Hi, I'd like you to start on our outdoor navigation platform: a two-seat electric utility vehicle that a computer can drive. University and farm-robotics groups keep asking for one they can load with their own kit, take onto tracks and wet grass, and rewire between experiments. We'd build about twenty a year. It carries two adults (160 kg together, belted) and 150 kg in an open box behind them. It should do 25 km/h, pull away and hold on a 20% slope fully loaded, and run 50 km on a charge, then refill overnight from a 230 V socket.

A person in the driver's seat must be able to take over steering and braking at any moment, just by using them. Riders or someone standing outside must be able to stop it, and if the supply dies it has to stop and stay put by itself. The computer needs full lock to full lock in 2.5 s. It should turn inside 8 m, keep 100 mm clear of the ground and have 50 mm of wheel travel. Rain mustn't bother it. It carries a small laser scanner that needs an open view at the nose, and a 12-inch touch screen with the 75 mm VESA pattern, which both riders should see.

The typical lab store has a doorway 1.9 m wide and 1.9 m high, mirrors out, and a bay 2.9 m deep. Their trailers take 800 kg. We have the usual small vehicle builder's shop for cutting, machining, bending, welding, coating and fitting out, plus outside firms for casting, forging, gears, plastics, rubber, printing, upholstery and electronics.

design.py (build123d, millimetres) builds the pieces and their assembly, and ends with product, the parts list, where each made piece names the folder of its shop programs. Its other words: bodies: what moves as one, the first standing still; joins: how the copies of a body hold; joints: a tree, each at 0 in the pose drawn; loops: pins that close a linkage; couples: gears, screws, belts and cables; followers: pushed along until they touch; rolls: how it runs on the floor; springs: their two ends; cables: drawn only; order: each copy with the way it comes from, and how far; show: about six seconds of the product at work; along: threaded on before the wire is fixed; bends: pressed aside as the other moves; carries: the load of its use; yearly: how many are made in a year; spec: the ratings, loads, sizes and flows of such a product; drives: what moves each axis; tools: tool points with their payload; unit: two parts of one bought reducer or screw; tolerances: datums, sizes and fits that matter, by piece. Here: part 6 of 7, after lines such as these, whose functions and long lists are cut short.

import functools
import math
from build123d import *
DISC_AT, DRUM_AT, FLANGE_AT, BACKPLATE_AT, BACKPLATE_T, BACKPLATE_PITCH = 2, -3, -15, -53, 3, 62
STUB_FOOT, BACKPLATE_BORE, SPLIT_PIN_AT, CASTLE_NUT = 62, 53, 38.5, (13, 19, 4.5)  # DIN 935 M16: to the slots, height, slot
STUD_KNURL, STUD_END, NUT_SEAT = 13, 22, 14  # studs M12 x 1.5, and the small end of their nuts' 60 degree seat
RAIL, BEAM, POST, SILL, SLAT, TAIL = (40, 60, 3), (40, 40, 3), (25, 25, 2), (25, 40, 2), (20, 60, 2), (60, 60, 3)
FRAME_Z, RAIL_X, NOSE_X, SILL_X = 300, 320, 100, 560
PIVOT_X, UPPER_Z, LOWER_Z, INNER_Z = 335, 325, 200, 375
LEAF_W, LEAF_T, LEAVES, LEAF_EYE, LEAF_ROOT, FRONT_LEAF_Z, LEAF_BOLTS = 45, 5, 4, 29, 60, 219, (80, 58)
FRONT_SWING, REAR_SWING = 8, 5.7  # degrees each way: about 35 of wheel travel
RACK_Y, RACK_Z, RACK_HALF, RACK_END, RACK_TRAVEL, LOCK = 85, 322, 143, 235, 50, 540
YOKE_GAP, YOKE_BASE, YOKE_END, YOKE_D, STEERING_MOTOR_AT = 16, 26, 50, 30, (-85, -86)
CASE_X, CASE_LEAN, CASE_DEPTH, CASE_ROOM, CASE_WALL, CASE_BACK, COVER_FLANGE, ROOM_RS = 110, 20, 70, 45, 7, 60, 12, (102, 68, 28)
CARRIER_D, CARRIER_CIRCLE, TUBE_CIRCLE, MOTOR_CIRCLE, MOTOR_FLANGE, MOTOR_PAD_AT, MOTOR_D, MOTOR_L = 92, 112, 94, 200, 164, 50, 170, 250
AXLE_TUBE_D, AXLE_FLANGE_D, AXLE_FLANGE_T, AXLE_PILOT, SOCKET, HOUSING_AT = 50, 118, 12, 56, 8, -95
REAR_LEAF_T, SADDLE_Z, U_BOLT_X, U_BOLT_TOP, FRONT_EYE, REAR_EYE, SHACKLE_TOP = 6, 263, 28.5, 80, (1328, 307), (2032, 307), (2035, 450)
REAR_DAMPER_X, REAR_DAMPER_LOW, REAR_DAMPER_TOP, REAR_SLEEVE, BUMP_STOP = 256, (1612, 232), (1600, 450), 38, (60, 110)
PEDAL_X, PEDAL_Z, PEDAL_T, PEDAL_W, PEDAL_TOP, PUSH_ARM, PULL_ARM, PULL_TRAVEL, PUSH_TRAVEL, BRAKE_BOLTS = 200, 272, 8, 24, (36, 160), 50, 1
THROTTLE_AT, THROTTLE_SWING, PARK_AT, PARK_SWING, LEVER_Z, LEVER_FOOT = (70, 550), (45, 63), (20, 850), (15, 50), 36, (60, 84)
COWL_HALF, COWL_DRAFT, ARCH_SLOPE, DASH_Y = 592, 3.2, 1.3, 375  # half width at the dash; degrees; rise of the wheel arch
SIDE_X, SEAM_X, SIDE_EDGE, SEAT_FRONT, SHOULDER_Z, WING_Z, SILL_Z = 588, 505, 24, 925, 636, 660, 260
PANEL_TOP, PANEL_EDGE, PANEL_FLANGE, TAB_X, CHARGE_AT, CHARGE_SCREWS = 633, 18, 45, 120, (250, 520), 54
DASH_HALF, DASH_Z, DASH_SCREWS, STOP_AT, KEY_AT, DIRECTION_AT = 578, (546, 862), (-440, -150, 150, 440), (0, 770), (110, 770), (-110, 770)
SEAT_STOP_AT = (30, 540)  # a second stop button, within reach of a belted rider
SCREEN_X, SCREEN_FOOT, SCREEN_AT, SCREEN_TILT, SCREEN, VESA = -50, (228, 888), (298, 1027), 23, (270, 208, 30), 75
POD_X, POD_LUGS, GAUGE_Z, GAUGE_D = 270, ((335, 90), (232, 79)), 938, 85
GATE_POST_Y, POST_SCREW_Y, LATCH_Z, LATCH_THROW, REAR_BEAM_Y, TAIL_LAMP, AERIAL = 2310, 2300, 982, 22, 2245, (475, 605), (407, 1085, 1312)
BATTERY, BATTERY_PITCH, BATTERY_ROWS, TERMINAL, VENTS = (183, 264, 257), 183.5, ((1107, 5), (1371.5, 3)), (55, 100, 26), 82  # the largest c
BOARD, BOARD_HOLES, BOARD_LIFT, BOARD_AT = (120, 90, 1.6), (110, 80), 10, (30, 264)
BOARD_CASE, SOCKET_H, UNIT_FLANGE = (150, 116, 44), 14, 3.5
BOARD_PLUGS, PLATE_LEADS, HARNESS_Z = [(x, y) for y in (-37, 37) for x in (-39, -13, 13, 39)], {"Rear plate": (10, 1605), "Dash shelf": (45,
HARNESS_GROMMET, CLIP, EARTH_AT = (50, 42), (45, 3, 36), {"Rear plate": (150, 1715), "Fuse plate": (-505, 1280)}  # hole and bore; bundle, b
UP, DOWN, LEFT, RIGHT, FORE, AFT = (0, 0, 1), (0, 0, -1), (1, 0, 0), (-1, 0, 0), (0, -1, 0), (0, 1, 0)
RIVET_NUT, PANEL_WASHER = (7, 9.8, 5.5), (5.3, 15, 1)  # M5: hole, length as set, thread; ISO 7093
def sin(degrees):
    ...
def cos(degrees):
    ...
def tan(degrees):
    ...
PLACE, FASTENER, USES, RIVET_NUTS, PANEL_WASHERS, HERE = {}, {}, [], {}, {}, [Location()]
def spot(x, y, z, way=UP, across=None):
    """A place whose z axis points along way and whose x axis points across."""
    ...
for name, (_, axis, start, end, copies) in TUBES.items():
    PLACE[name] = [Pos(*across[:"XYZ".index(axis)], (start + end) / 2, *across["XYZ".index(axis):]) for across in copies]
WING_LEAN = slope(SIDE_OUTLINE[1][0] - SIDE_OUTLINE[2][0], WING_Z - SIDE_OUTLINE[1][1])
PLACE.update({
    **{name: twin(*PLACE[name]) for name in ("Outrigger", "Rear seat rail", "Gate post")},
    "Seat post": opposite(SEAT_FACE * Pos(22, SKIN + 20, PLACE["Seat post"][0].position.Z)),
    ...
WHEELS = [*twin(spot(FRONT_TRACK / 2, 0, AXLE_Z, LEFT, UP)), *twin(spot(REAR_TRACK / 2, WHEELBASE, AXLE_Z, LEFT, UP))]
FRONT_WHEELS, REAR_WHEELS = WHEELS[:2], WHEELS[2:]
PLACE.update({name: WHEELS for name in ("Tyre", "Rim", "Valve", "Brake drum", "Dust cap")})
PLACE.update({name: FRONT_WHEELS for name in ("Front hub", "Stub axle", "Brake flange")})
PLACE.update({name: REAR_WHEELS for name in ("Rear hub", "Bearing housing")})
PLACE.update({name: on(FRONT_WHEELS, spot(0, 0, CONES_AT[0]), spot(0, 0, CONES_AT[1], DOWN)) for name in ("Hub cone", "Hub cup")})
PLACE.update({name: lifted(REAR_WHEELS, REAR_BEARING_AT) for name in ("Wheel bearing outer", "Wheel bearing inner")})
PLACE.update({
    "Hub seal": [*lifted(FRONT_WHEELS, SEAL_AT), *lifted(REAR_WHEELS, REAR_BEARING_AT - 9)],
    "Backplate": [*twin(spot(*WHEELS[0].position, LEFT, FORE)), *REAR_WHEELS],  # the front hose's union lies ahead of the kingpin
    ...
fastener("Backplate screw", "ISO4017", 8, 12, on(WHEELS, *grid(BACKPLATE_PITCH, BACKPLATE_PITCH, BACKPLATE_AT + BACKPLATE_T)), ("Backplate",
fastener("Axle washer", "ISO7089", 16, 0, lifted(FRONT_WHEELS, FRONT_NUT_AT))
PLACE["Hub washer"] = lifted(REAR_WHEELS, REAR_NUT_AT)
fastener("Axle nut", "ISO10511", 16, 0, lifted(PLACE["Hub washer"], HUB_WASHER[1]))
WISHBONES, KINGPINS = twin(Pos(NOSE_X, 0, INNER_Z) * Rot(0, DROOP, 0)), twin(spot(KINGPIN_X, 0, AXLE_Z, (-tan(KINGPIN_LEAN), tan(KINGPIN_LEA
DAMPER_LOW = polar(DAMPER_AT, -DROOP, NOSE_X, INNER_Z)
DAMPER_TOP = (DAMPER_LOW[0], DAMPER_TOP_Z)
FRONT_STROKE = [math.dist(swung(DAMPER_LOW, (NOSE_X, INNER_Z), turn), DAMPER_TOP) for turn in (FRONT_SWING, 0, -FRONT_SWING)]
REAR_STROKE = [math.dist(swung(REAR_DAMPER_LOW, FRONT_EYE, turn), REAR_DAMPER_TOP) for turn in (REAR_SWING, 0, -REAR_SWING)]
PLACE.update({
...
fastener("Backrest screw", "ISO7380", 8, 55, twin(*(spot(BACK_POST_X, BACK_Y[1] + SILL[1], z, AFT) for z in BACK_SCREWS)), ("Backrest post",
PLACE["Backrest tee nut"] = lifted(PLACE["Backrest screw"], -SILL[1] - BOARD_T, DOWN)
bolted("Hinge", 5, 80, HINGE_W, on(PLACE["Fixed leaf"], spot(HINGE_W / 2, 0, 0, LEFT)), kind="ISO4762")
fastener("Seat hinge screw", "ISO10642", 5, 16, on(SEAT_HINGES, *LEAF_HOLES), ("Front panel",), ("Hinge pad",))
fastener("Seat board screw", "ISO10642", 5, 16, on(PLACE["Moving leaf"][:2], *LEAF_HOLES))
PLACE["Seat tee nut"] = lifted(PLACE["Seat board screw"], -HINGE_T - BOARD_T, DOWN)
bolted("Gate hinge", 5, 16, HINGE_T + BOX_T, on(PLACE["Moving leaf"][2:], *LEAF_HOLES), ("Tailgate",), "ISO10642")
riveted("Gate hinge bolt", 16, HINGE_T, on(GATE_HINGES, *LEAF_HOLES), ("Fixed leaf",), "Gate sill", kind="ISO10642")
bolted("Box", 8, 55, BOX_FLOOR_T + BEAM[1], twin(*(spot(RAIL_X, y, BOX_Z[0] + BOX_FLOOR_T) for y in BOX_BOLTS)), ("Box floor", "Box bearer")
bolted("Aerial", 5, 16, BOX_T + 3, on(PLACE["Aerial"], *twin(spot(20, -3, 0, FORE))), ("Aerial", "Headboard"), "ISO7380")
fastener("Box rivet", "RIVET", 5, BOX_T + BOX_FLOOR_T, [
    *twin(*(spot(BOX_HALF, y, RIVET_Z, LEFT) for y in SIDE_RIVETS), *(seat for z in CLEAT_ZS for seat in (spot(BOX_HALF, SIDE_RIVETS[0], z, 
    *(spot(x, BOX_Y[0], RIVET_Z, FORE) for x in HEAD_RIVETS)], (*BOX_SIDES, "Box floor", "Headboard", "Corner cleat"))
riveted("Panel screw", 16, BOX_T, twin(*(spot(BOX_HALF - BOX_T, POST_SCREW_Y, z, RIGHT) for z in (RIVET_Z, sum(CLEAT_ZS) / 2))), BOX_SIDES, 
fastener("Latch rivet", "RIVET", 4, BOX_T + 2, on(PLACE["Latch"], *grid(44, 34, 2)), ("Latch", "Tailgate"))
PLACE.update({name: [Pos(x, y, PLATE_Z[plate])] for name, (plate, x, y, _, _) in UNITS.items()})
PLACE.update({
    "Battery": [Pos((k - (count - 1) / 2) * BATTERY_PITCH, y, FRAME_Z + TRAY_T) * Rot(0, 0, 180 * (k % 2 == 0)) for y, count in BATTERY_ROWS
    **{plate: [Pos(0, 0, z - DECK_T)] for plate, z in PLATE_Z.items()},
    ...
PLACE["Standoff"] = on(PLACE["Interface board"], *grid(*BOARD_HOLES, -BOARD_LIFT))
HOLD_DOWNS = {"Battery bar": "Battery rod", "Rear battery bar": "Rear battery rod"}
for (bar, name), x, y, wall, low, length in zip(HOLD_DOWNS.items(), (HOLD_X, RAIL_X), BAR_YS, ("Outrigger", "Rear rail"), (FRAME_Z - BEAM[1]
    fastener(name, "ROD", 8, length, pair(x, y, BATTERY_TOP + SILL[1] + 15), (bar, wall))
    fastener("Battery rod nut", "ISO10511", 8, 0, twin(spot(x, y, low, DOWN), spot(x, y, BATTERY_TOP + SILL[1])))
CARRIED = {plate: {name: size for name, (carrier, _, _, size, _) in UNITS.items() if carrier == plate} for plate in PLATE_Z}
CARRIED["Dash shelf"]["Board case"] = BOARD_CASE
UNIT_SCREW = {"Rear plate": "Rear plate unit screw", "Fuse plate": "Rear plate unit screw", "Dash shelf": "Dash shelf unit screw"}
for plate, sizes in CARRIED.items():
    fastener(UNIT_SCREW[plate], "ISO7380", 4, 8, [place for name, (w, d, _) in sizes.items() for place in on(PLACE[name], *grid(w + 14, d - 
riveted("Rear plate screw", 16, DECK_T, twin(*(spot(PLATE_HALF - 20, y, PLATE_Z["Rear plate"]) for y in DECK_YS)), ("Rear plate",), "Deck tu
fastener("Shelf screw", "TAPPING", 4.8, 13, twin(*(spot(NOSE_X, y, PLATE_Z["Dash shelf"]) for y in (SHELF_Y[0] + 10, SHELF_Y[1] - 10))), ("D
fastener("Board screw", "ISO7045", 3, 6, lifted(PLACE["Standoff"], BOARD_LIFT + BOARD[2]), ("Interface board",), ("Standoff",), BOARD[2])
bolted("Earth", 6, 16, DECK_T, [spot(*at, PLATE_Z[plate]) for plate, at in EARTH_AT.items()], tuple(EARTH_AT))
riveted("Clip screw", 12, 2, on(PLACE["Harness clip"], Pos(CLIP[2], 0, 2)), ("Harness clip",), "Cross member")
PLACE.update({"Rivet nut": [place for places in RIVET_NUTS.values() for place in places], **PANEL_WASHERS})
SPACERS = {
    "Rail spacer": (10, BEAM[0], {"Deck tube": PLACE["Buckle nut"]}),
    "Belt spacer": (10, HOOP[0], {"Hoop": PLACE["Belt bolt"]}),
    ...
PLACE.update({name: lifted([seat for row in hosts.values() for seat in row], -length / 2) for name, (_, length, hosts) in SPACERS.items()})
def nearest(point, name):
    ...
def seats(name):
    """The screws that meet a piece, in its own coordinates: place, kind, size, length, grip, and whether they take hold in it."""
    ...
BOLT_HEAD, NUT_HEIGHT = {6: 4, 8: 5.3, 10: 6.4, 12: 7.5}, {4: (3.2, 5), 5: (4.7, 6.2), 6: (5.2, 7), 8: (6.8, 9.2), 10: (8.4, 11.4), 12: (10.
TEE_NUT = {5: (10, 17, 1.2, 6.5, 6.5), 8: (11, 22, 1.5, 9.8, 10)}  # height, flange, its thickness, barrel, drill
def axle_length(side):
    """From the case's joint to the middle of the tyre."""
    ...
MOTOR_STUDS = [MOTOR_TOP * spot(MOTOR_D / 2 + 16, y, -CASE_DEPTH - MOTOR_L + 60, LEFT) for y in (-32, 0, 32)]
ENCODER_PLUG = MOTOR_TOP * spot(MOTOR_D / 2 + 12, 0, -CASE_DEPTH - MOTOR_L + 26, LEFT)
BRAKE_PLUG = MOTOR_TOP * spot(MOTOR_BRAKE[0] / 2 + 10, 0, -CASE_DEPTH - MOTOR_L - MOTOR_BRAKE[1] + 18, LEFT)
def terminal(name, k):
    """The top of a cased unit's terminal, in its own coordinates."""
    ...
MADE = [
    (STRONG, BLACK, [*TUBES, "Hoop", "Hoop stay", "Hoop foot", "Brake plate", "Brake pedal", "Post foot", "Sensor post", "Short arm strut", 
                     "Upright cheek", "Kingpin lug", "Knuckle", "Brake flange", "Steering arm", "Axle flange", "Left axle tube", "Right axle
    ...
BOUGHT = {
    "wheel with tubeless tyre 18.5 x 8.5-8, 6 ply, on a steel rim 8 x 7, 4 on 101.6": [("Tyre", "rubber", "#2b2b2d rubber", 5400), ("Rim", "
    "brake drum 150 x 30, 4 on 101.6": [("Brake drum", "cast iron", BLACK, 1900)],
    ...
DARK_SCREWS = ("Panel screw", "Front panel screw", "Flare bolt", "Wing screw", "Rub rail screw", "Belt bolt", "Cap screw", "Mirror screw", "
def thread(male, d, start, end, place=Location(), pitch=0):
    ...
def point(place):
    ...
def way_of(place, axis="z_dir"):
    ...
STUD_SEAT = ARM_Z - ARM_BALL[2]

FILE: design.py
THREADS = {
    "Ball stud": [thread(True, 12, STUD_SEAT + 1, STUD_SEAT - 17)], "Arm knob": [thread(True, 10, -1, -26)], "Castle nut": [thread(False, 16, 0, CASTLE_NUT[1])],
    "Wheel stud": [thread(True, 12, DRUM_AT, STUD_END, pitch=1.5)], "Wheel nut": [thread(False, 12, 0.5, 16, pitch=1.5)],
    "Limit switch": [thread(True, 12, 13, 0, pitch=1)], "Rack housing": [thread(False, 12, 13, 0, RACK.inverse() * place, 1) for place in PLACE["Limit switch"]],
    "Screen arm": [thread(True, 8, 0, -14, Pos(SCREEN_X, *SCREEN_FOOT))], "Standoff": [thread(True, 3, 0, -5), thread(False, 3, BOARD_LIFT, 3)],
    **{name: [thread(False, d, TEE_NUT[d][2] - TEE_NUT[d][0], TEE_NUT[d][2])] for name, d in (("Seat tee nut", 5), ("Backrest tee nut", 8))},
    "Gauge": [thread(True, GAUGE_D, 0, -12)], "Gauge nut": [thread(False, GAUGE_D, 0, 6)], "Breather": [thread(True, 10, 0, -14)], "Rivet nut": [thread(False, 5, RIVET_NUT[2] - RIVET_NUT[1], -RIVET_NUT[1])],
    "Switch nut": [thread(False, 22, 0, 6)], **{name: [thread(True, 22, 0, -20)] for name in ("Stop button", "Key switch", "Direction switch")},
}
pieces = {name: {"folder": name.lower().replace(" ", "_").replace("-", "_"), "material": material, "finish": finish} for material, finish, names in MADE for name in names}
for unit, parts in BOUGHT.items():
    for name, material, finish, grams in parts:
        tapped = THREADS.get(name) or [thread(False, d, -grip, -length, place) for place, _, d, length, grip, holds in seats(name) if holds]
        pieces[name] = {"bought": unit, "material": material, "finish": finish, "grams": grams, **({"threads": tapped} if tapped else {})}
pieces.update({f"Column bearing {part}": {"bought": "BEARING 6003"} for part in ("inner", "outer")})
pieces.update({name: {"bought": "large washer ISO 7093 M5, 15 x 1", "material": "steel", "finish": "blackened steel", "grams": 1.2} for name in PANEL_WASHERS})
pieces["Screen insert"] = {"bought": "INSERT M8x12"}
pieces["U-bolt"]["threads"] = [thread(True, 10, U_BOLT_TOP, U_BOLT_TOP - 30, Pos(0, side * (AXLE_TUBE_D / 2 + 5), 0)) for side in (1, -1)]
for name, (kind, d, length) in FASTENER.items():
    size = f"{d}x{length:g}" if kind in ("TAPPING", "RIVET", "ISO2338") else f"M{d}x{length}" if length else f"M{d}"
    pieces[name] = {"bought": f"{kind} {size}", "finish": "blackened steel" if name in DARK_SCREWS else "zinc steel"}


def every(*names):
    return [f"{name}-{k + 1}" for name in names for k in range(len(PLACE[name]))]


def place_of(copy):
    name, number = copy.rsplit("-", 1)
    return PLACE[name][int(number) - 1]


def near(places, k, *names):
    """The copies that are nearer to the k-th of these places than to the others."""
    closest = lambda copy: min(range(len(places)), key=lambda i: (place_of(copy).position - places[i].position).length)
    return [copy for copy in every(*names) if closest(copy) == k]


def corner(k, *names):
    return near(WHEELS, k, *names)


def numbered(name, *numbers):
    return [f"{name}-{k}" for k in numbers]


def joined(kind, *pairs):
    """Each copy of the first name, joined to the nearest copy of each of the others."""
    return [[copy, f"{other}-{nearest(place_of(copy).position, other) + 1}", kind] for first, *others in pairs for copy in (every(first) if first in PLACE else [first]) for other in others]


def spanning(kind, *pairs):
    """Each copy of the first name, joined to all copies of the second."""
    return [[copy, other, kind] for first, second in pairs for copy in (every(first) if first in PLACE else [first]) for other in (every(second) if second in PLACE else [second])]


WHEEL = ("Tyre", "Rim", "Valve", "Brake drum", "Dust cap", "Wheel stud", "Wheel nut")
ALL_BUSHES = every("Pivot bush")
TOWER_BUSHES, UPRIGHT_BUSHES, SHACKLE_BUSHES, PEDAL_BUSHES = ALL_BUSHES[:4], ALL_BUSHES[4:8], ALL_BUSHES[8:12], ALL_BUSHES[12:]
bodies = {"frame": ["Front beam-1"]}
joints, loops = [], []


def hinge(name, base, body, place, **more):
    joints.append({"name": name, "type": "hinge", "on": base, "moves": body, "at": point(place), "axis": way_of(place), **more})


def slide(name, base, body, place, **more):
    joints.append({"name": name, "type": "slide", "on": base, "moves": body, "at": point(place), "axis": way_of(place), **more})


def travel(stroke):
    return [round(length - stroke[1], 2) for length in stroke[::2]]


def loop(first, second, place, **more):
    loops.append({"between": [first, second], "at": point(place), "axis": way_of(place), **more})


# Steering: hand wheel and motor, column, two universal joints, pinion and rack
bodies.update({
    "column": [*every("Column shaft", "Column bearing inner", "Column pulley", "Column pulley screw", "Hand wheel", "Hand wheel washer", "Hand wheel nut", "Hand wheel cap"), "Yoke-1", "Yoke screw-1"],
    "steering rotor": every("Steering motor shaft", "Motor pulley", "Motor pulley screw"),
    "upper cross": ["Cross-1"], "middle shaft": ["Middle shaft-1"], "lower cross": ["Cross-2"], "pinion": ["Pinion-1", "Yoke-2", "Yoke screw-2"], "rack": ["Rack bar-1"],
})
hinge("steering", "frame", "column", UPPER_JOINT, range=[-LOCK, LOCK])
hinge("steering rotor", "frame", "steering rotor", STEERING_MOTOR)
hinge("upper cross", "column", "upper cross", CROSSES[0] * spot(0, 0, 0, LEFT))
hinge("middle shaft", "upper cross", "middle shaft", CROSSES[0] * spot(0, 0, 0, AFT))
hinge("lower cross", "middle shaft", "lower cross", CROSSES[1] * spot(0, 0, 0, AFT))
hinge("pinion", "frame", "pinion", LOWER_JOINT)
slide("rack", "frame", "rack", RACK * spot(0, 0, 0, LEFT), range=[-RACK_TRAVEL, RACK_TRAVEL])
for side in (1, -1):
    loop("lower cross", "pinion", CROSSES[1] * spot(side * (YOKE_GAP + 3), 0, 0, LEFT))

# Rear axle: motor, two gear stages, differential and half shafts
bodies.update({
    "axle": [*every("Gear case", "Gear cover", "Case screw", "Case dowel", "Oil plug", "Plug ring", "Breather", "Shaft bearing outer", "Carrier bearing outer", "Input seal", "Motor stator", "Motor screw", "Axle flange", "Axle flange screw",
                    "Left axle tube", "Right axle tube", "Bearing housing", "Wheel bearing outer", "Saddle", "Damper lug", "Rear leaf", "Spring plate", "U-bolt", "U-bolt nut", "Rear damper foot bolt", "Rear damper foot nut"),
             *(copy for k in (2, 3) for copy in corner(k, "Backplate", "Backplate screw", "Hub seal"))],
    "carrier": every("Differential", "Final wheel", "Final wheel screw", "Carrier bearing inner"),
    "countershaft": [*every("Countershaft", "First wheel", "Gear key"), *numbered("Shaft bearing inner", 1, 2)],
    "input shaft": ["Input shaft-1", *numbered("Shaft bearing inner", 3, 4)], "rotor": ["Motor rotor-1"],
})
# The axle rides on its two leaves, which bend
hinge("rear suspension", "frame", "axle", spot(RAIL_X, *FRONT_EYE, LEFT), range=[-REAR_SWING, REAR_SWING], holds_by=["Rear leaf-1", "Leaf tail-1"])
hinge("traction", "axle", "carrier", CASE)
hinge("countershaft", "axle", "countershaft", COUNTER)
hinge("input shaft", "axle", "input shaft", INPUT)
hinge("rotor", "axle", "rotor", INPUT * Pos(0, 0, -CASE_DEPTH - MOTOR_L / 2))

for k, (hand, side) in enumerate((("left", 1), ("right", -1))):
    front, rear, own = functools.partial(corner, k), functools.partial(corner, k + 2), lambda *names: [f"{name}-{k + 1}" for name in names]
    bodies.update({
        f"{hand} wishbone": front("Wishbone half", "Wishbone web", "Tower journal", "Upright journal", "Tower bolt", "Tower nut", "Upright bolt", "Upright nut", "Damper foot bolt", "Damper foot nut"),
        f"{hand} upright": [*front("Upright cheek", "Kingpin lug", "Upright sleeve", "Kingpin", "Kingpin washer", "Kingpin nut", "Leaf eye bolt", "Leaf eye nut"), *UPRIGHT_BUSHES[2 * k:2 * k + 2]],
        f"{hand} knuckle": front("Knuckle", "Kingpin bush", "Brake flange", "Stub axle", "Steering arm", "Ball stud", "Ball stud nut", "Backplate", "Backplate screw", "Hub cone", "Axle washer", "Castle nut", "Split pin"),
        f"{hand} front wheel": front(*WHEEL, "Front hub", "Hub cup", "Hub seal"),
        f"{hand} leaf arm": own("Leaf arm"), f"{hand} front damper": own("Front damper"), f"{hand} front damper rod": own("Front damper rod"), f"{hand} tie rod": own("Tie rod"),
        f"{hand} rear wheel": [*rear(*WHEEL, "Rear hub", "Wheel bearing inner", "Hub washer", "Axle nut"), *own("Side gear", "Hub key"), f"{hand.title()} half shaft-1"],
        f"{hand} leaf tail": own("Leaf tail"), f"{hand} shackle": [*rear("Shackle plate", "Shackle bolt", "Shackle nut"), *own("Pivot journal")],
        f"{hand} rear damper": own("Rear damper"), f"{hand} rear damper rod": own("Rear damper rod"),
    })
    across = lambda x, z: spot(side * x, 0, z, (0, -side, 0))
    hinge(f"{hand} suspension", "frame", f"{hand} wishbone", across(NOSE_X, INNER_Z), range=[-FRONT_SWING, FRONT_SWING], holds_by=["Leaf seat-1", *own("Leaf arm")])
    hinge(f"{hand} upright", f"{hand} wishbone", f"{hand} upright", across(PIVOT_X, UPPER_Z))
    hinge(f"{hand} leaf arm", "frame", f"{hand} leaf arm", across(LEAF_ROOT, FRONT_LEAF_Z))  # the leaf is one spring that bends
    loop(f"{hand} leaf arm", f"{hand} upright", across(PIVOT_X, LOWER_Z))
    hinge(f"{hand} front damper", f"{hand} wishbone", f"{hand} front damper", across(*DAMPER_LOW))
    slide(f"{hand} front damper rod", f"{hand} front damper", f"{hand} front damper rod", PLACE["Front damper"][k] * Pos(0, 0, 90), range=travel(FRONT_STROKE))
    loop("frame", f"{hand} front damper rod", across(*DAMPER_TOP))
    hinge(f"{hand} kingpin", f"{hand} upright", f"{hand} knuckle", KINGPINS[k])
    hinge(f"{hand} front wheel", f"{hand} knuckle", f"{hand} front wheel", spot(*WHEELS[k].position, LEFT))
    joints.append({"name": f"{hand} tie rod", "type": "ball", "on": "rack", "moves": f"{hand} tie rod", "at": point(PLACE["Tie rod"][k]), "axis": way_of(PLACE["Tie rod"][k]), "range": [-25, 25]})
    loop(f"{hand} tie rod", f"{hand} knuckle", PLACE["Ball stud"][k], type="ball")
    hinge(f"{hand} rear wheel", "axle", f"{hand} rear wheel", spot(*WHEELS[k + 2].position, LEFT))
    hinge(f"{hand} leaf tail", "axle", f"{hand} leaf tail", spot(*PLACE["Leaf tail"][k].position, LEFT))
    hinge(f"{hand} shackle", "frame", f"{hand} shackle", spot(side * RAIL_X, *SHACKLE_TOP, LEFT))
    loop(f"{hand} shackle", f"{hand} leaf tail", spot(side * RAIL_X, *REAR_EYE, LEFT))
    hinge(f"{hand} rear damper", "axle", f"{hand} rear damper", spot(side * REAR_DAMPER_X, *REAR_DAMPER_LOW, LEFT))
    slide(f"{hand} rear damper rod", f"{hand} rear damper", f"{hand} rear damper rod", PLACE["Rear damper"][k] * Pos(0, 0, 120), range=travel(REAR_STROKE))
    loop("frame", f"{hand} rear damper rod", spot(side * REAR_DAMPER_X, *REAR_DAMPER_TOP, LEFT))

# Pedals, brake actuator, seat and tailgate
SEAT_OPEN, GATE_OPEN = 92, 181
bodies.update({
    "brake pedal": [*every("Brake pedal", "Pedal plate", "Pedal rubber", "Pedal plate screw", "Push pin"), "Pivot sleeve-3", *PEDAL_BUSHES], "push rod": ["Push rod-1"], "actuator rod": ["Actuator rod-1", "Pull pin-1"],
    "throttle": ["Throttle pedal-1"], "parking lever": ["Parking lever-1"],
    "seat": [*every("Seat board", "Seat foam", "Seat cover", "Seat welt", "Seat tee nut", "Seat board screw"), *numbered("Moving leaf", 1, 2)],
    "tailgate": [*every("Tailgate", "Gate hinge nut", "Latch", "Latch rivet"), *numbered("Gate hinge bolt", 1, 2, 3, 4), *numbered("Moving leaf", 3, 4)],
    "left latch": ["Latch bolt-1"], "right latch": ["Latch bolt-2"],
})
slide("brake", "frame", "actuator rod", PLACE["Brake actuator"][0], range=[0, PULL_TRAVEL])
hinge("brake pedal", "frame", "brake pedal", PLACE["Pivot sleeve"][2], range=[0, round(math.degrees(math.asin(PUSH_TRAVEL / PUSH_ARM)), 1)])
slide("push rod", "frame", "push rod", PLACE["Master cylinder"][0], range=[0, PUSH_TRAVEL])
hinge("throttle", "frame", "throttle", PLACE["Throttle base"][0] * spot(0, 0, 0, LEFT), range=[0, THROTTLE_SWING[1] - THROTTLE_SWING[0]], holds_by=["Throttle base-1", "Throttle pedal-1"])
hinge("parking lever", "frame", "parking lever", PLACE["Parking base"][0] * spot(0, 0, 0, RIGHT), range=[0, PARK_SWING[1] - PARK_SWING[0]], holds_by=["Parking base-1", "Parking lever-1"])
hinge("seat", "frame", "seat", SEAT_HINGES[0] * spot(0, 0, 0, LEFT), range=[0, SEAT_OPEN], holds_by="hand")
hinge("tailgate", "frame", "tailgate", spot(*GATE_HINGES[0].position, RIGHT), range=[0, GATE_OPEN], holds_by="hand", after={"left latch": LATCH_THROW, "right latch": LATCH_THROW})
for k, hand in enumerate(("left", "right")):
    slide(f"{hand} latch", "tailgate", f"{hand} latch", PLACE["Latch"][k] * spot(0, 0, 10, RIGHT), range=[0, LATCH_THROW], holds_by=[f"Latch-{k + 1}", f"Latch bolt-{k + 1}"])

joins = [
    # MIG welds of the frame
    *joined("weld", ("Main rail", "Front beam"), ("Nose rail", "Front beam", "Leaf plate"), ("Outrigger", "Main rail", "Sill tube"), ("Sill tube", "Front beam"), ("Tower", "Nose rail", "Damper beam"), ("Tower sleeve", "Tower"),
            ("Damper bracket-1", "Damper beam"), ("Damper bracket-2", "Damper beam"), ("Damper bracket-3", "Cross member"), ("Damper bracket-4", "Cross member"),
            ("Lamp shelf", "Damper beam"), ("Bumper stay", "Nose rail", "Bumper plate"), ("Dash post", "Front beam"), ("Dash strut", "Damper beam", "Dash tube"), ("Lip tab", "Front beam"),
            ("Mirror bracket", "Dash post"), ("Riser", "Main rail", "Rear rail"), ("Tray bearer", "Cross member", "Battery tray"), ("Main rail", "Battery tray"), ("Panel tab", "Cross member"), ("Brake plate", "Cross member"),
            ("Pivot bracket-1", "Riser"), ("Pivot bracket-2", "Riser"), ("Pivot bracket-3", "Front beam"), ("Pivot sleeve-1", "Rear rail"), ("Pivot sleeve-2", "Rear rail"), ("Wing stay", "Rear rail"),
            ("Seat post", "Outrigger", "Side rail"), ("Side post", "Outrigger", "Side rail"), ("Side rail", "Front seat rail"),
            ("Rear seat rail", "Side rail", "Backrest post"), ("Rear rail-2", "Fuse plate"), ("Hinge pad", "Front seat rail"), ("Deck post", "Rear rail", "Deck tube"),
            ("Backrest post", "Rear rail"), ("Front box post", "Deck tube", "Box bearer"), ("Rear box post", "Rear rail", "Box bearer"), ("Box bearer", "Rear beam"),
            ("Hump pillar", "Deck tube"), ("Cap pillar", "Deck tube"), ("Column tube", "Motor plate", "Column gusset")),
    *spanning("weld", *((f"Cross member-{k}", "Main rail") for k in range(1, 6)), ("Cross member-6", "Rear rail"), ("Cross member-7", "Rear rail"),
              ("Parking plate", "Cross member-2"), ("Parking plate", "Cross member-3"), ("Dash tube", "Dash post"), ("Deck tube", "Side rail"), ("Motor plate", "Dash tube-1"), ("Column gusset", "Dash tube-2")),
    # MIG welds of the suspension, the axle tubes, the pedal, the sensor post, the hoop and the armrest; stitch welds under the box
    *joined("weld", ("Wishbone half", "Wishbone web"), ("Upright cheek", "Upright sleeve"), ("Brake flange", "Knuckle", "Stub axle"), ("Stub axle", "Knuckle"), ("Steering arm", "Knuckle"), ("Brake pedal", "Pivot sleeve"),
            ("Sensor post", "Post foot", "Tilt plate"), ("Hoop stay", "Hoop", "Hoop foot"), ("Hoop foot", "Hoop"), ("Arm boss", "Hoop stay"), ("Short arm strut", "Arm disc", "Arm plate"), ("Long arm strut", "Arm disc", "Arm plate"),
            ("Floor stiffener", "Box floor"), ("Gate sill", "Box floor"), ("Gate post", "Gate sill")),
    *([lug, cheek, "weld"] for k in (0, 1) for lug in corner(k, "Kingpin lug") for cheek in corner(k, "Upright cheek")),
    *([tube, copy, "weld"] for k, tube in enumerate(every("Left axle tube", "Right axle tube")) for copy in (f"Axle flange-{k + 1}", *corner(k + 2, "Bearing housing", "Saddle", "Damper lug"))),
    *joined("weld", *(row for name, (_, _, hosts) in SPACERS.items() for row in zip(every(name), (host for host in hosts for _ in hosts[host])))),
    # Bushes, bearings, seals, pins and caps
    *([bush, copy, "press"] for k, copy in enumerate(every("Tower sleeve", "Upright sleeve", "Pivot sleeve")) for bush in ALL_BUSHES[2 * k:2 * k + 2]),
    *([copy, hub, "press"] for k, hub in enumerate(every("Front hub", "Rear hub")) for copy in corner(k, "Hub cup", "Dust cap", "Wheel stud")),
    *joined("snap", ("Shield grommet", "Front shield"), ("Floor grommet", "Floor"), ("Harness grommet-1", "Rear plate"), ("Harness grommet-2", "Dash shelf"), ("Seat buffer", "Rear seat rail"),
            ("Post cap", "Backrest post"), ("Bump stop", "Rear rail"), ("Hood grommet", "Cowl")),
    *joined("sew", ("Seat welt", "Seat cover")),
    *joined("crimp", *zip(every("Rivet nut"), (wall for wall, places in RIVET_NUTS.items() for _ in places))),  # set blind, with a rivet tool
    *([pin, lug, "press"] for pin, lug in zip(every("Kingpin"), every("Kingpin lug")[::2])),
    ["Screen insert-1", "Screen foot-1", "press"],  # set hot
    *([seal, seat, "press"] for seal, seat in zip(every("Hub seal"), every("Front hub", "Bearing housing"))),
    *([ring_, seat, "press"] for ring_, seat in zip(every("Wheel bearing inner", "Shaft bearing inner"), [*every("Left half shaft", "Right half shaft"), *["Countershaft-1"] * 2, *["Input shaft-1"] * 2])),
    *joined("press", ("Kingpin bush", "Knuckle"), ("Carrier bearing inner", "Differential"), ("Column bearing outer", "Column tube"), ("Column bearing inner-1", "Column shaft"),
            ("Input seal", "Gear case"), ("Case dowel", "Gear case"), ("First wheel", "Countershaft"), ("Push pin", "Brake pedal"), ("Pull pin", "Actuator rod"), ("Arm pin", "Arm boss"),
            ("Hatch nut", "Dash")),
    *joined("press", ("Hand wheel cap", "Hand wheel"), ("Beam plug", "Rear beam")),  # both hold by moulded ribs, which are drawn plain
    *joined("clamp", ("Cowl trim", "Cowl"), ("Edge strip", "Rear panel"), ("Column switch", "Column tube"), ("Yoke-1", "Column shaft"), ("Yoke-2", "Pinion")),
    # The covers are also stapled under their boards
    *joined("glue", ("Floor mat", "Floor"), ("Sill strip", "Floor mat"), ("Rear reflector-1", SIDE_PANELS[0]), ("Rear reflector-2", SIDE_PANELS[1]),
            ("Pedal rubber", "Pedal plate"), ("Arm pad", "Arm plate"), ("Seat foam", "Seat board"), ("Seat cover", "Seat foam"), ("Backrest foam", "Backrest board"), ("Backrest cover", "Backrest foam")),
]

def put(what, way=None, travel=None, *then, together=False):
    """Steps for a name's copies or for a list of them. The way is the left copy's, and mirrored on the right; without one, each comes along its own z axis. then: further moves."""
    steps = {}
    for copy in every(what) if isinstance(what, str) else what:
        name, place = copy.rsplit("-", 1)[0], place_of(copy)
        far = travel or FASTENER[name][2] + (4 if FASTENER[name][2] else 30)
        flip = lambda v: [v[0] * (-1 if place.position.X < -1 and not together or name.startswith("Right") else 1), v[1], v[2]]
        first = flip(way) if way else [v * math.copysign(1, far) for v in way_of(place)]
        move = {"path": [[v * abs(far) for v in first], *map(flip, then)]} if then else {"from": first, "travel": abs(far)}
        steps.setdefault("all" if together else str(move), {"put": [], **move})["put"].append(copy)
    return list(steps.values())


def singly(what, *how):
    return [step for copy in (every(what) if isinstance(what, str) else what) for step in put([copy], *how)]


def unit(copies, *how):
    return put(copies, *how, together=True)


def screws(*names, among=None):
    return [step for name in names for step in put([copy for copy in every(name) if among is None or copy in among])]


def screws_of(piece, name):
    """Those copies of a screw that meet a piece."""
    return put([f"{name}-{k + 1}" for screw, copies, through, into, _ in USES if screw == name and piece in (*through, *into) for k in copies])


def bolts(*names, among=None):
    return screws(*(f"{name} {part}" for name in names for part in ("bolt", "washer", "nut") if f"{name} {part}" in PLACE), among=among)


def group(name, steps, way, travel, *then):
    return [{"group": name, "steps": steps}, {"put": [f"@{name}"], **({"path": [[v * travel for v in way], *map(list, then)]} if then else {"from": list(way), "travel": travel})}]


def held_by(name, hosts, *names):
    """The rivet nuts or the crush tubes that sit in some pieces."""
    return [copy for copy, host in zip(every(name), (host for host, places in hosts.items() for _ in places)) if host in names]


BOX_FRAME, BOLT_SPACERS = ("Gate sill", "Gate post"), SPACERS["Bolt spacer"][2]


def frame_steps():
    from_above = lambda *names: [step for name in names for step in put(name, UP, 80)]
    return [
        *from_above("Front beam", "Main rail", "Nose rail"), *put(every("Cross member")[:5], UP, 80), *from_above("Parking plate", "Outrigger", "Sill tube", "Tray bearer"), *put("Leaf plate", DOWN, 30), *put("Brake plate", DOWN, 80),
        *put(["Pivot bracket-3"], DOWN, 80), *from_above("Panel tab", "Battery tray", "Tower", "Bumper stay"), *put("Tower sleeve", AFT, 90), *from_above("Damper beam", "Lamp shelf"), *put(numbered("Damper bracket", 1, 2), DOWN, 30), *put("Bumper plate", FORE, 30),
        *from_above("Lip tab", "Dash post"), *put("Dash tube", AFT, 60), *from_above("Dash strut"), *put("Mirror bracket", FORE, 40), *put("Motor plate", FORE, 40), *put("Column tube", None, 60), *put("Column gusset", LEFT, 30),
        *from_above("Riser"), *put(numbered("Pivot bracket", 1, 2), AFT, 40), *from_above("Rear rail"), *put(numbered("Pivot sleeve", 1, 2), LEFT, 60), *put(numbered("Cross member", 6, 7), UP, 80),
        *put(numbered("Damper bracket", 3, 4), FORE, 30), *put("Wing stay", LEFT, 30),
        *from_above("Seat post", "Side post", "Deck post", "Backrest post", "Rear box post", "Side rail", "Deck tube", "Front seat rail", "Hinge pad", "Rear seat rail", "Hump pillar", "Cap pillar", "Front box post", "Box bearer"),
        *put("Fuse plate", UP, 30), *put("Rail spacer", None, 45), *put("Rack spacer", None, 65), *put(held_by("Bolt spacer", BOLT_SPACERS, *(host for host in BOLT_SPACERS if host not in HOLD_DOWNS)), None, 45),
        *put("Rear beam", DOWN, 30), *put("Beam plug", LEFT, 30),
    ]


def hub_steps(k, hand, out):
    """Brake and hub of one wheel."""
    at = functools.partial(corner, k)
    hub = [*put(at("Front hub", "Rear hub"), None, 30), *put(at("Wheel stud"), None, -42)]
    if k < 2:
        hub += [*(step for cone, cup in zip(at("Hub cone"), at("Hub cup")) for step in unit([cone, cup], None, -40)), *put(at("Hub seal"), None, -20)]
    return [*put([f"Hub key-{k - 1}"] * (k > 1), UP, 20), *put(at("Backplate"), None, 110), *screws("Backplate screw", among=at("Backplate screw")),
            *group(f"{hand} {'rear' if k > 1 else 'front'} hub", hub, out, 110), *put(at("Axle washer", "Hub washer"), None, 30), *put(at("Axle nut", "Castle nut"), None, 30), *put(at("Split pin"), None, 36),
            *put(at("Dust cap"), None, 40), *put(at("Brake drum"), None, 110)]


def front_corner_steps(k, hand, out):
    at = functools.partial(corner, k)
    halves, cheeks, own = at("Wishbone half"), at("Upright cheek"), lambda *names: at(*(f"{name} {part}" for name in names for part in ("bolt", "nut")))
    knuckle = [*put(at("Knuckle"), UP, 40), *put(at("Steering arm"), AFT, 40), *put(at("Stub axle"), None, 30), *put(at("Brake flange"), None, 115), *put(at("Kingpin bush"), None, 25)]
    return [
        *group(f"{hand} wishbone", [*put(at("Wishbone web"), UP, 40), *singly(halves, None, 40)], out, 300), *bolts("Tower", among=own("Tower")),
        *unit(at("Front damper", "Front damper rod"), out, 130), *bolts("Damper foot", "Damper head", among=own("Damper foot", "Damper head")),
        *group(f"{hand} upright", [*put(cheeks[:1], UP, 40), *put(at("Kingpin lug"), FORE, 40), *put(cheeks[1:], FORE, 40), *put(at("Upright sleeve"), FORE, 70), *put(UPRIGHT_BUSHES[2 * k:2 * k + 2], None, 20),
                                   *put(at("Upright journal"), None, 70), *group(f"{hand} knuckle", knuckle, way_of(KINGPINS[k], "x_dir"), 110),
                                   *put(at("Kingpin"), None, 150), *screws("Kingpin washer", "Kingpin nut", among=at("Kingpin washer", "Kingpin nut"))], out, 80),
        *bolts("Upright", "Leaf eye", among=own("Upright", "Leaf eye")), *hub_steps(k, hand, out),
    ]


def bearing(name, k, way, travel):
    return unit([f"{name} bearing {part}-{k}" for part in ("outer", "inner")], way, travel)


def axle_steps():
    """Bearings are pressed on their shafts and slide into their seats. The case's joint and the axle flanges go together with anaerobic sealant, all screws with threadlocker; it holds 0.9 litres of gear oil."""
    ahead = way_of(CASE, "x_dir")
    gears = [
        *put("Countershaft", UP, 30), *put("Gear key", ahead, 20), *put("First wheel", RIGHT, 60), *bearing("Shaft", 1, RIGHT, 30), *bearing("Shaft", 2, LEFT, 30),
        *group("input shaft", [*put("Input shaft", UP, 30), *bearing("Shaft", 3, RIGHT, 70), *bearing("Shaft", 4, LEFT, 30)], ahead, 40),
        *group("differential", [*unit(every("Differential", "Side gear"), UP, 30), *put("Final wheel", RIGHT, 100), *screws("Final wheel screw"), *bearing("Carrier", 1, RIGHT, 30), *bearing("Carrier", 2, LEFT, 30)], [-v for v in ahead], 60),
    ]
    steps = [
        *put("Gear case", UP, 50), *group("gears", gears, LEFT, 130), *put("Input seal", RIGHT, 50), *screws("Case dowel"), *put("Gear cover", LEFT, 80), *screws("Case screw"),
        *put("Plug ring", LEFT, 20), *screws("Oil plug"), *put("Breather", LEFT, 20),
        *unit(every("Motor stator", "Motor rotor"), RIGHT, 50), *singly("Motor screw"),
    ]
    for k, (hand, out) in enumerate((("left", LEFT), ("right", RIGHT))):
        at, flange_ = functools.partial(corner, k + 2), f"Axle flange-{k + 1}"
        tube = [*put(f"{hand.title()} axle tube", UP, 30), *put([flange_], None, -30), *singly(at("Damper lug")[::-1], LEFT, 170), *put(at("Saddle"), UP, 30), *put(at("Bearing housing"), None, 30), *put(at("Hub seal"), None, 40)]
        shaft = [*put(f"{hand.title()} half shaft", UP, 30), *bearing("Wheel", k + 1, out, 110)]
        steps += [*group(f"{hand} axle tube", tube, out, 40), *singly(near(PLACE["Axle flange"], k, "Axle flange screw")),
                  *group(f"{hand} half shaft", shaft, out, axle_length(1 - 2 * k)), *hub_steps(k + 2, hand, out), *unit(at("Rear leaf", "Leaf tail"), UP, 60)]
    return [*steps, *put("Spring plate", UP, 30), *put("U-bolt", DOWN, 120), *screws("U-bolt nut")]


def cased_units(plate):
    grommet = [copy for copy, host in zip(every("Harness grommet"), PLATE_LEADS) if host == plate]
    return [*put(grommet, UP, 15), *(step for name in CARRIED[plate] for step in put(name, UP, 80)), *screws_of(plate, UNIT_SCREW[plate]),
            *bolts("Earth", among=[f"Earth {part}-{k + 1}" for k, host in enumerate(EARTH_AT) if host == plate for part in ("bolt", "nut")])]


def lamp_steps(names, way, travel):
    return [step for k in (1, 2) for step in unit([f"{name}-{k}" for name in names], way, travel)]


def box_steps():
    gate = [*put("Tailgate", UP, 30), *put(numbered("Moving leaf", 3, 4), AFT, 30), *screws_of("Tailgate", "Gate hinge bolt"), *screws("Gate hinge nut")]
    return [*put("Box floor", UP, 30), *put("Floor stiffener", DOWN, 30), *put("Gate sill", DOWN, 30), *put("Gate post", LEFT, 30), *put(held_by("Rivet nut", RIVET_NUTS, *BOX_FRAME), None, 15),
            *put("Headboard", FORE, 30), *put("Left box side", UP, 280), *put("Right box side", UP, 280), *put("Corner cleat", UP, 110), *put("Box rivet", None, 12), *screws_of(BOX_SIDES[0], "Panel screw"),
            *put(numbered("Fixed leaf", 3, 4), AFT, 30), *screws_of("Fixed leaf", "Gate hinge bolt"), *group("tailgate", gate, AFT, 60), *bolts("Hinge", among=[*numbered("Hinge bolt", 3, 4), *numbered("Hinge nut", 3, 4)]),
            *(step for k, way in ((1, RIGHT), (2, LEFT)) for step in unit([f"Latch-{k}", f"Latch bolt-{k}"], way, 30, (0, 40, 0))), *screws("Latch rivet"), *put("Aerial", FORE, 30), *bolts("Aerial")]


def upholstered(name, way):
    return [*put(f"{name} board", way, 30), *put(f"{name} tee nut", way, 20), *put(f"{name} foam", way, 30), *put(f"{name} cover", way, 130)]


UP_COLUMN, DOWN_COLUMN = way_of(COLUMN), [-v for v in way_of(COLUMN)]
ARM_PARTS = ("Arm disc", "Short arm strut", "Long arm strut", "Arm plate", "Arm pad")
order = [
    *frame_steps(), *put(held_by("Rivet nut", RIVET_NUTS, *(wall for wall in RIVET_NUTS if wall not in BOX_FRAME)), None, 15), *put("Lamp strap", FORE, 30), *screws_of("Lamp strap", "Panel screw"),
    *put([*TOWER_BUSHES, *SHACKLE_BUSHES], None, 20), *put("Tower journal", AFT, 110), *put(numbered("Pivot journal", 1, 2), LEFT, 60),
    # Rear axle on its leaves
    *put("Bump stop", DOWN, 20), *group("rear axle", axle_steps(), DOWN, 300), *bolts("Hanger"), *put("Shackle plate", DOWN, 200), *bolts("Shackle"),
    *(step for k in (1, 2) for step in unit([f"Rear damper-{k}", f"Rear damper rod-{k}"], FORE, 60, (0, 0, -400))), *screws("Rear damper foot bolt", "Rear damper head bolt"),
    *put("Rear damper foot nut", None, 18, (0, 0, -100)), *put("Rear damper head nut", None, 14, (0, 0, -60)),
    # Front suspension and rack
    *unit(every("Leaf seat", "Leaf arm"), DOWN, 60), *put("Leaf clamp", DOWN, 30), *bolts("Leaf"), *front_corner_steps(0, "left", LEFT), *front_corner_steps(1, "right", RIGHT),
    *unit(every("Rack housing", "Rack bar", "Pinion", "Bellows", "Tie rod", "Ball stud"), UP, 33, (0, 110, 0), (0, 0, 45), (1100, 0, 0)), *screws("Rack bolt"), *singly("Rack nut", UP, 16), *screws("Ball stud nut"), *put("Limit switch", UP, 20),
    # Floor, pedals and brake actuator
    *put("Floor", UP, 60, (1250, 0, 0)), *put("Toe board", AFT, 260, (1150, 0, 0)), *put("Floor grommet", UP, 15), *screws("Toe board screw", "Toe board top screw"), *put("Floor mat", UP, 30, (1250, 0, 0)),
    *group("brake pedal", [*put("Brake pedal", UP, 30), *put(["Pivot sleeve-3"], LEFT, 40), *put(PEDAL_BUSHES, None, 20), *put(["Pivot journal-3"], LEFT, 60)], DOWN, 330), *bolts("Pedal"),
    *unit(every("Master cylinder", "Push rod", "Return spring"), AFT, 140, (0, 0, -120)), *unit(every("Brake actuator", "Actuator rod"), AFT, 150, (0, 0, -120)),
    *screws("Master cylinder screw", "Brake actuator screw", "Push pin", "Pull pin"),
    *put("Pedal plate", RIGHT, 80), *screws("Pedal plate screw"), *put("Pedal rubber", None, 20),
    *unit(every("Throttle base", "Throttle pedal"), UP, 40), *unit(every("Parking base", "Parking lever"), UP, 40), *bolts("Throttle"), *screws("Parking screw"),
    *put("Reservoir", AFT, 30), *screws_of("Reservoir", "Panel screw"),
    # Electrics under the cowl, then the column and its drive; set screws and motor screws take threadlocker
    *group("dash shelf", [*put("Dash shelf", UP, 20), *put("Standoff", UP, 20), *put("Interface board", UP, 20), *screws("Board screw"), *cased_units("Dash shelf")], UP, 5, (0, -420, 0)),
    *screws("Shelf screw"), *put("Horn", AFT, 40), *screws("Horn screw"),
    *bearing("Column", 2, DOWN_COLUMN, 20), *unit(every("Yoke", "Cross", "Middle shaft"), way_of(PINION), 24, (0, -60, 50), (450, 0, 0)), *put(["Yoke screw-2"]),
    *unit(every("Steering motor", "Steering motor shaft"), RIGHT, 85, (0, -200, 100)), *screws("Steering motor screw"), *put("Motor pulley", DOWN_COLUMN, 45), *screws("Motor pulley screw"),
    # The endless belt is laid over both pulleys before the shaft comes through, and tensioned in the motor's slots
    *put("Column pulley", LEFT, 110), {"put": ["Steering belt-1"], "in_place": "wound"}, *put("Column shaft", UP_COLUMN, 530), *bearing("Column", 1, UP_COLUMN, 110), *screws("Column pulley screw"), *put(["Yoke screw-1"], None, 36, (0, -60, 50), (600, 0, 0)),
    *group("dash", [*put("Dash", AFT, 30), *screws("Hatch nut")], UP_COLUMN, 480), *screws("Dash screw"), *(step for name in ("Stop button", "Key switch", "Direction switch") for step in put([f"{name}-1"], AFT, 50)), *singly(every("Switch nut")[:3], FORE, 48),
    *put("Dash hatch", AFT, 20), *screws("Hatch screw"),
    *put("Column shroud", UP_COLUMN, 300), *screws("Shroud screw"), *put("Column switch", UP_COLUMN, 120), *put("Hand wheel", UP_COLUMN, 100), *screws("Hand wheel washer", "Hand wheel nut"), *put("Hand wheel cap", UP_COLUMN, 20),
    # Traction electrics, the panel with the charging inlet, and the batteries
    *put("Buckle", FORE, 20), *put("Buckle bolt", FORE, 64, (60, 0, 0), (0, 0, 400)), *put("Buckle nut", AFT, 20, (0, 0, 300)), *cased_units("Fuse plate"),
    *group("rear plate", [*put("Rear plate", UP, 20), *cased_units("Rear plate")], UP, 200), *screws("Rear plate screw"), *put("Harness clip", DOWN, 20), *screws("Clip screw"),
    *put("Front panel", UP, 400), *put("Charging socket", FORE, 50), *put("Front panel washer", None, 20), *screws("Front panel screw", "Socket bolt"),
    *put("Socket washer", AFT, 90, (0, 0, 300)), *put("Socket nut", AFT, 90, (0, 0, 300)), *put(["Stop button-2"], FORE, 50), *put(["Switch nut-4"], AFT, 60),
    *singly(every("Battery")[5:], UP, 5, (0, -250, 0), (0, 0, 375)), *singly(every("Battery")[:5], UP, 380),
    *(step for bar, rod_ in HOLD_DOWNS.items() for step in (*group(bar.lower(), [*put(bar, UP, 30), *put(held_by("Bolt spacer", BOLT_SPACERS, bar), UP, 45)], UP, 120), *screws(rod_))),
    *put(every("Battery rod nut")[1::2]), *put(every("Battery rod nut")[:4:2], DOWN, 60), *put(every("Battery rod nut")[4::2], DOWN, 20, (400, 0, 0)),
    # Hoop, belts, skins and lamps
    *group("hoop", [*put("Hoop", UP, 30), *put("Belt spacer", None, 30), *put("Hoop stay", FORE, 40), *put("Hoop foot", DOWN, 30), *put("Arm boss", None, 30), *screws("Arm pin")], UP, 100), *singly("Hoop foot bolt"), *singly("Hoop foot nut"),
    *put("Seat belt", RIGHT, 60, (0, 0, 30), (0, -450, 0), (0, 0, 600)), *screws("Belt bolt"),
    *(step for hand, out in (("Left", LEFT), ("Right", RIGHT)) for step in group(f"{hand.lower()} side", [*put(f"{hand} side panel", LEFT, 30), *put(f"{hand} arch trim", RIGHT, 120), *bolts("Flare", among=near(REAR_WHEELS, out == RIGHT, "Flare bolt", "Flare washer", "Flare nut"))], out, 120)),
    *put("Rear panel", AFT, 30), *put("Panel washer", None, 20), *screws_of(SIDE_PANELS[0], "Panel screw"), *screws("Wing screw"), *put("Edge strip", (0, sin(WING_LEAN), -cos(WING_LEAN)), 20), *put("Rub rail", LEFT, 30), *screws("Rub rail screw"),
    *put("Rear reflector", None, 20), *put("Sill strip", UP, 30),
    *put("Hump", UP, 70), *screws("Hump screw"), *put("Left wing cap", UP, 180), *put("Right wing cap", UP, 180), *screws("Cap screw"),
    *put("Front shield", UP, 300), *screws("Shield screw"), *put("Shield grommet", None, 15),
    *group("cowl", [*put("Cowl", UP, 30), {"put": ["Cowl trim-1"], "from": list(AFT), "travel": 30}, *group("pod", [*put("Instrument pod", UP, 30), *put("Gauge", AFT, 50), *put("Gauge nut", FORE, 38, (0, 0, -130))], UP, 40), *bolts("Pod"),
                    *put("Hood grommet", None, 15), *put("Screen foot", UP, 30), *put("Screen insert", UP, 20), *put("Screen backing", DOWN, 20), *screws("Screen foot screw")], FORE, 720),
    *put("Lip washer", None, 20), *screws("Lip screw"), *unit(every("Left mirror", "Left mirror glass"), LEFT, 40), *unit(every("Right mirror", "Right mirror glass"), LEFT, 40), *screws("Mirror screw"),
    *lamp_steps(("Headlamp", "Reflector", "Headlamp glass"), FORE, 110), *screws("Headlamp screw"), *lamp_steps(("Signal lamp", "Amber lens", "Clear lens"), FORE, 40), *screws("Signal screw"),
    *lamp_steps(("Tail lamp", "Tail lens"), AFT, 80), *screws("Tail lamp screw"), *put("Screen arm", UP, 20), *unit(every("Screen", "Screen glass"), None, 30), *screws("Screen screw", "Cover screw"),
    *put("Bumper", FORE, 30), *screws("Bumper screw"),
    *group("sensor post", [*put("Sensor post", UP, 30), *put("Post foot", DOWN, 30), *put("Tilt plate", UP, 30), *put("Scanner", None, 30), *screws("Scanner screw"), *put("Scanner hood", None, 120), *screws("Hood screw")], UP, 60), *bolts("Post"),
    # Seats, box and wheels
    *put("Seat buffer", UP, 15), *put("Post cap", None, 15), *group("backrest", upholstered("Backrest", FORE), FORE, 60), *screws("Backrest screw"),
    *put(numbered("Fixed leaf", 1, 2), UP, 30), *screws("Seat hinge screw"), *group("seat", [*upholstered("Seat", UP), *put("Seat welt", UP, 120), *put(numbered("Moving leaf", 1, 2), DOWN, 30), *screws("Seat board screw")], UP, 60, (0, -280, 0), (1150, 0, 0)),
    *bolts("Hinge", among=[*numbered("Hinge bolt", 1, 2), *numbered("Hinge nut", 1, 2)]),
    *group("armrest", [step for name in ARM_PARTS for step in put(name, UP if name in ARM_PARTS[3:] else None, 40)], way_of(PLACE["Arm boss"][0]), 40),
    *put("Arm knob", None, 35), *group("box", box_steps(), UP, 80), *screws("Box bolt"), *put("Box nut", DOWN, 30, (-35, 0, -35), (0, 500, 0)),
    *(step for k in range(4) for step in unit(corner(k, "Tyre", "Rim", "Valve"), None, 200)), *put("Wheel nut", None, 30),
]


# ---------------------------------------------------------------- cables, pipes and Bowden cables
# Rails
#   230 V, 7 A: charging inlet > charger, in 3 x 1.5 mm2 in a conduit of its own; the earth core goes on to a bolt on the rear plate, and from there to a bolt on bare metal of the frame's fuse plate.
#   48 V, 350 A peak: eight batteries in series > isolator > main fuse > contactor > traction controller, in 35 mm2. The charger and the key relay have branch fuses of 32 and 40 A, and 6 mm2.
#   48 V keyed: fuse of 5 A > key switch > the key relay's coil and the safety relay's contacts. The key relay feeds both converters and the controller's logic, so with the key off nothing draws.
#   24 V, 35 A peak: drive converter > steering drive, in 2 x 4 mm2.
#   12 V, 25 A: lamp converter > fuse box (2 x 4 mm2) > computer 4 A, safety relay 1 A, interface board 1 A, scanner 1 A, and lamp box 14 A.
#   5 V, 0.2 A: the interface board's regulator, for its controller, its line driver and the throttle.
# Drivers and inputs
#   Traction motor (270 A peak): U, V and W of the traction controller; its encoder and temperature sensor have a lead of their own.
#   Contactor coil and motor brake: plus from the safety relay's contacts, minus from a driver of the traction controller each. Either can drop them, and so does any loss of supply: the brake's springs then stop and hold the vehicle.
#   Both stop buttons and the radio stop: both channels of the safety relay, which also drops the steering motor's enable; the steering drive then pulls the service brake.
#   Steering motor (held to its rated 13 A) with its encoder and clutch, and brake actuator (4 A) with its potentiometer: the two axes of the steering drive.
#   The computer's CAN bus: steering drive, traction controller, and the angle sensor in the column switch. Scanner, screen and aerial: the computer.
#   Throttle, key position, direction switch, each limit switch and the brake light switch: inputs of the interface board, which reports to the computer by RS-485 and shows speed and charge on the gauge.
#   The board's relays hand the throttle line to the pedal or the computer, and call for stop lamps and horn; the signal harness takes throttle and direction to the traction controller, which the charger inhibits while it is plugged in.
#   Lamps and horn: an outlet of the lamp box each, switched by the column switch and the board.
# A lead that carries both poles or several signals is drawn as one cable to one terminal
cables = []


def cable(d, finish, *way):
    """A cable from corner to corner, bent at each to four diameters' radius; a body's name says what carries the corners after it."""
    corners, body = [], "frame"
    for item in way:
        body = item if isinstance(item, str) else body
        corners += [] if isinstance(item, str) else [(body, Vector(item))]
    legs = [b - a for (_, a), (_, b) in zip(corners, corners[1:])]
    through = [(*corners[0], legs[0])]
    for k, ((body, corner), came, goes) in enumerate(zip(corners[1:], legs, legs[1:])):
        reach = min(4 * d * tan(came.get_angle(goes) / 2), came.length * (0.95 if k == 0 else 0.49), goes.length * (0.95 if k == len(legs) - 2 else 0.49))
        through += [(body, corner - came.normalized() * reach, came), (body, corner + goes.normalized() * reach, goes)] if reach > 1 else [(body, corner, goes)]
    cables.append({"d": d, "finish": finish, "through": [[body, point(at), point(way.normalized())] for body, at, way in (*through, (*corners[-1], legs[-1]))]})


def rising(place, *heights):
    """A place, and points over it."""
    return [(place * Pos(0, 0, z)).position for z in (0, *heights)]


def post(name, k, rise=34):
    return rising(PLACE[name][0] * Pos(terminal(name, k)), rise)


def plug(k, rise=36):
    """A socket on the board's case."""
    return rising(PLACE["Board case"][0] * Pos(*BOARD_PLUGS[k], BOARD_CASE[2] + SOCKET_H), rise)


def stud(k, pole):
    """A battery's plus (1) or minus (-1) stud."""
    return (PLACE["Battery"][k] * Pos(pole * TERMINAL[0], pole * TERMINAL[1], BATTERY[2] + TERMINAL[2] - 4)).position


def bundled(points, k):
    """The way of the k-th of up to sixteen leads that are tied together."""
    return [Vector(p) + Vector(k % 4, k // 4, k // 4) * 8 - Vector(12, 12, 12) for p in points]


def on_both(side, *points):
    return [(side * x, y, z) for x, y, z in points]


RED, SHEATH, ORANGE = "red plastic", "black rubber", "orange plastic"
NOSE_WAY = [(*PLATE_LEADS["Dash shelf"], 690), (*PLATE_LEADS["Dash shelf"], 470), (0, 310, HARNESS_Z)]

CLIP_Z = FRAME_Z - BEAM[1] - CLIP[0] / 2 - CLIP[1]
TAIL_WAY = [(0, 1540, CLIP_Z), (0, 1540, 450), *((*PLATE_LEADS["Rear plate"], z) for z in (540, 640))]
LONG_WAY = [*NOSE_WAY, (0, 420, HARNESS_Z), (0, 620, CLIP_Z), *TAIL_WAY]
UNDER_HUMP, BEHIND_HUMP = (*PLATE_LEADS["Rear plate"], 695), [(26, 1715, 640), (26, 1755, 706)]

FLOOR_WAY, BAY_WAY = LONG_WAY[:4], [(-385, 1392, 552), (-385, 1484, 552), (-385, 1484, 640), (-290, 1590, 640), (-262, 1690, 640)]
SHELF_EDGE, EARTH = [(-236, 110, 520), (-236, 110, 690)], "#7fa520 plastic"

# Batteries in series, isolator, fuse, contactor, controller and motor
SERIES = (0, 1, 2, 3, 4, 7, 6, 5)
for this, following in zip(SERIES, SERIES[1:]):
    cable(11, SHEATH, stud(this, -1), stud(following, 1))
cable(11, RED, stud(0, 1), (-495, 1030, 581), (-508, 1100, 535), (-508, 1200, 535), (-470, 1240, 585), *post("Isolator", 0, 62)[::-1])
cable(11, RED, *post("Isolator", 1, 80), *post("Fuse block", 0, 86)[::-1])
cable(11, RED, *post("Fuse block", 1, 40), *BAY_WAY, (-255, 1690, 708), *post("Contactor", 0, 36)[::-1])
cable(11, RED, *post("Contactor", 3, 38), *post("Traction controller", 1, 34)[::-1])
cable(11, SHEATH, stud(5, -1), (-190, 1480, 581), (-235, 1484, 640), (-245, 1560, 640), (-272, 1620, 628), (-278, 1745, 628), (-272, 1770, 725), *post("Traction controller", 0, 44)[::-1])
for k, place in enumerate(MOTOR_STUDS):
    start = post("Traction controller", 2 + k, 27)
    cable(11, ORANGE, *start, (start[0].X, 1990, 706), (start[0].X, 1990, 560), "axle", *rising(INPUT * place, 70)[::-1])
cable(6, SHEATH, *post("Traction controller", 5, 24), (-129, 1985, 700), (-129, 1985, 560), "axle", *rising(INPUT * ENCODER_PLUG, 90)[::-1])
# Stop circuit: the contactor's coil and the motor's brake
cable(5, RED, *post("Safety relay", 4, 50), *bundled([*LONG_WAY, *BEHIND_HUMP], 11), (-130, 1740, 708), *post("Contactor", 1, 30)[::-1])
cable(5, SHEATH, *post("Contactor", 2, 22), (-125, 1760, 700), *post("Traction controller", 6, 22)[::-1])
for finish, start, x in ((RED, post("Contactor", 1, 22), -258), (SHEATH, post("Traction controller", 7, 22), -251)):
    cable(5, finish, *start, (x, 1850, 700), (x, 1985, 700), (x, 1985, 560), "axle", *rising(INPUT * BRAKE_PLUG, 90)[::-1])
cable(5, SHEATH, *rising(PLACE["Stop button"][1] * spot(0, -10, -36, FORE), 40), (SEAT_STOP_AT[0], SEAT_FRONT + 38, 330), *bundled([*LONG_WAY[:5], (0, SEAT_FRONT + 26, CLIP_Z)], 15)[::-1], *post("Safety relay", 5, 44)[::-1])
# Key
KEY_LEAD = [*rising(PLACE["Key switch"][0] * spot(0, 0, -44, DOWN), 18), (KEY_AT[0], DASH_Y - 55, 675)]
cable(5, RED, *post("Fuse block", 4, 30), (-352, 1310, 520), (-290, 1300, 520), (-290, 1270, 400), (-290, 1270, 280), (-230, 1290, CLIP_Z), *bundled([*LONG_WAY[:5], (0, 1290, CLIP_Z)], 14)[::-1], *KEY_LEAD[::-1])
cable(5, RED, *KEY_LEAD, *bundled([*LONG_WAY, *BEHIND_HUMP], 13), *post("Key relay", 1, 46)[::-1])
cable(5, RED, *KEY_LEAD, (-60, 270, 675), *post("Safety relay", 6, 38)[::-1])
cable(5, RED, *post("Key relay", 4, 40), *post("Traction controller", 8, 22)[::-1])
# Charger, key relay and converters
cable(12, "grey plastic", (CHARGE_AT[0], SEAT_FRONT + 31, CHARGE_AT[1] - 23), (CHARGE_AT[0], SEAT_FRONT + 36, 400), (470, SEAT_FRONT + 36, 400), (500, SEAT_FRONT + 80, 400), (505, 1260, 400), (365, 1400, 535), (365, 1695, 535), (365, 1695, 650),
      (230, 1745, 700), (90, 1765, 732), *post("Charger", 0, 30)[::-1])
cable(4, EARTH, *post("Charger", 3, 22), (190, 1760, 725), *rising(PLACE["Earth bolt"][0] * Pos(0, 0, BOLT_HEAD[6]), 50)[::-1])
cable(5, EARTH, *rising(PLACE["Earth bolt"][0] * Pos(0, 0, BOLT_HEAD[6]), 30), (60, 1745, 650), (-250, 1752, 650), *bundled(BAY_WAY, 4)[::-1], (-515, 1385, 545), *rising(PLACE["Earth bolt"][1] * Pos(0, 0, BOLT_HEAD[6]), 60)[::-1])
cable(6, RED, *post("Fuse block", 2, 30), *bundled(BAY_WAY, 7), (-245, 1762, 690), (60, 1772, 715), *post("Charger", 1, 22)[::-1])
cable(6, RED, *post("Fuse block", 3, 30), *bundled(BAY_WAY, 11), (-240, 1745, 670), (-120, 1745, 690), *post("Key relay", 0, 40)[::-1])
cable(6, SHEATH, *post("Charger", 2, 26), (0, 1780, 728), *post("Traction controller", 0, 40)[::-1])
cable(4, SHEATH, *post("Charger", 4, 22), (0, 1788, 730), *post("Traction controller", 9, 30)[::-1])
cable(4, SHEATH, *post("Key relay", 5, 34), (-120, 1775, 712), *post("Traction controller", 0, 30)[::-1])
for n, name in enumerate(("Drive converter", "Lamp converter")):
    way = [(10, 1595, 690), (10, 1642, 640), *BEHIND_HUMP]
    cable(5, RED, *post(name, 0, 22), *bundled(way, 4 + n), *post("Key relay", 2 + n, 44)[::-1])
    cable(5, SHEATH, *post(name, 1, 30), *bundled(way, 8 + n), (-120, 1775, 712), *post("Traction controller", 0, 30)[::-1])
# The harness under the floor
cable(8, SHEATH, *post("Steering drive", 0, 70), *bundled([*LONG_WAY, UNDER_HUMP], 5), *post("Drive converter", 2, 30)[::-1])
cable(8, SHEATH, *post("Fuse box", 0, 60), *bundled([*LONG_WAY, UNDER_HUMP], 6), *post("Lamp converter", 2, 30)[::-1])
cable(8, SHEATH, *plug(0, 60), *bundled([*LONG_WAY, *BEHIND_HUMP], 9), *post("Traction controller", 9, 36)[::-1])
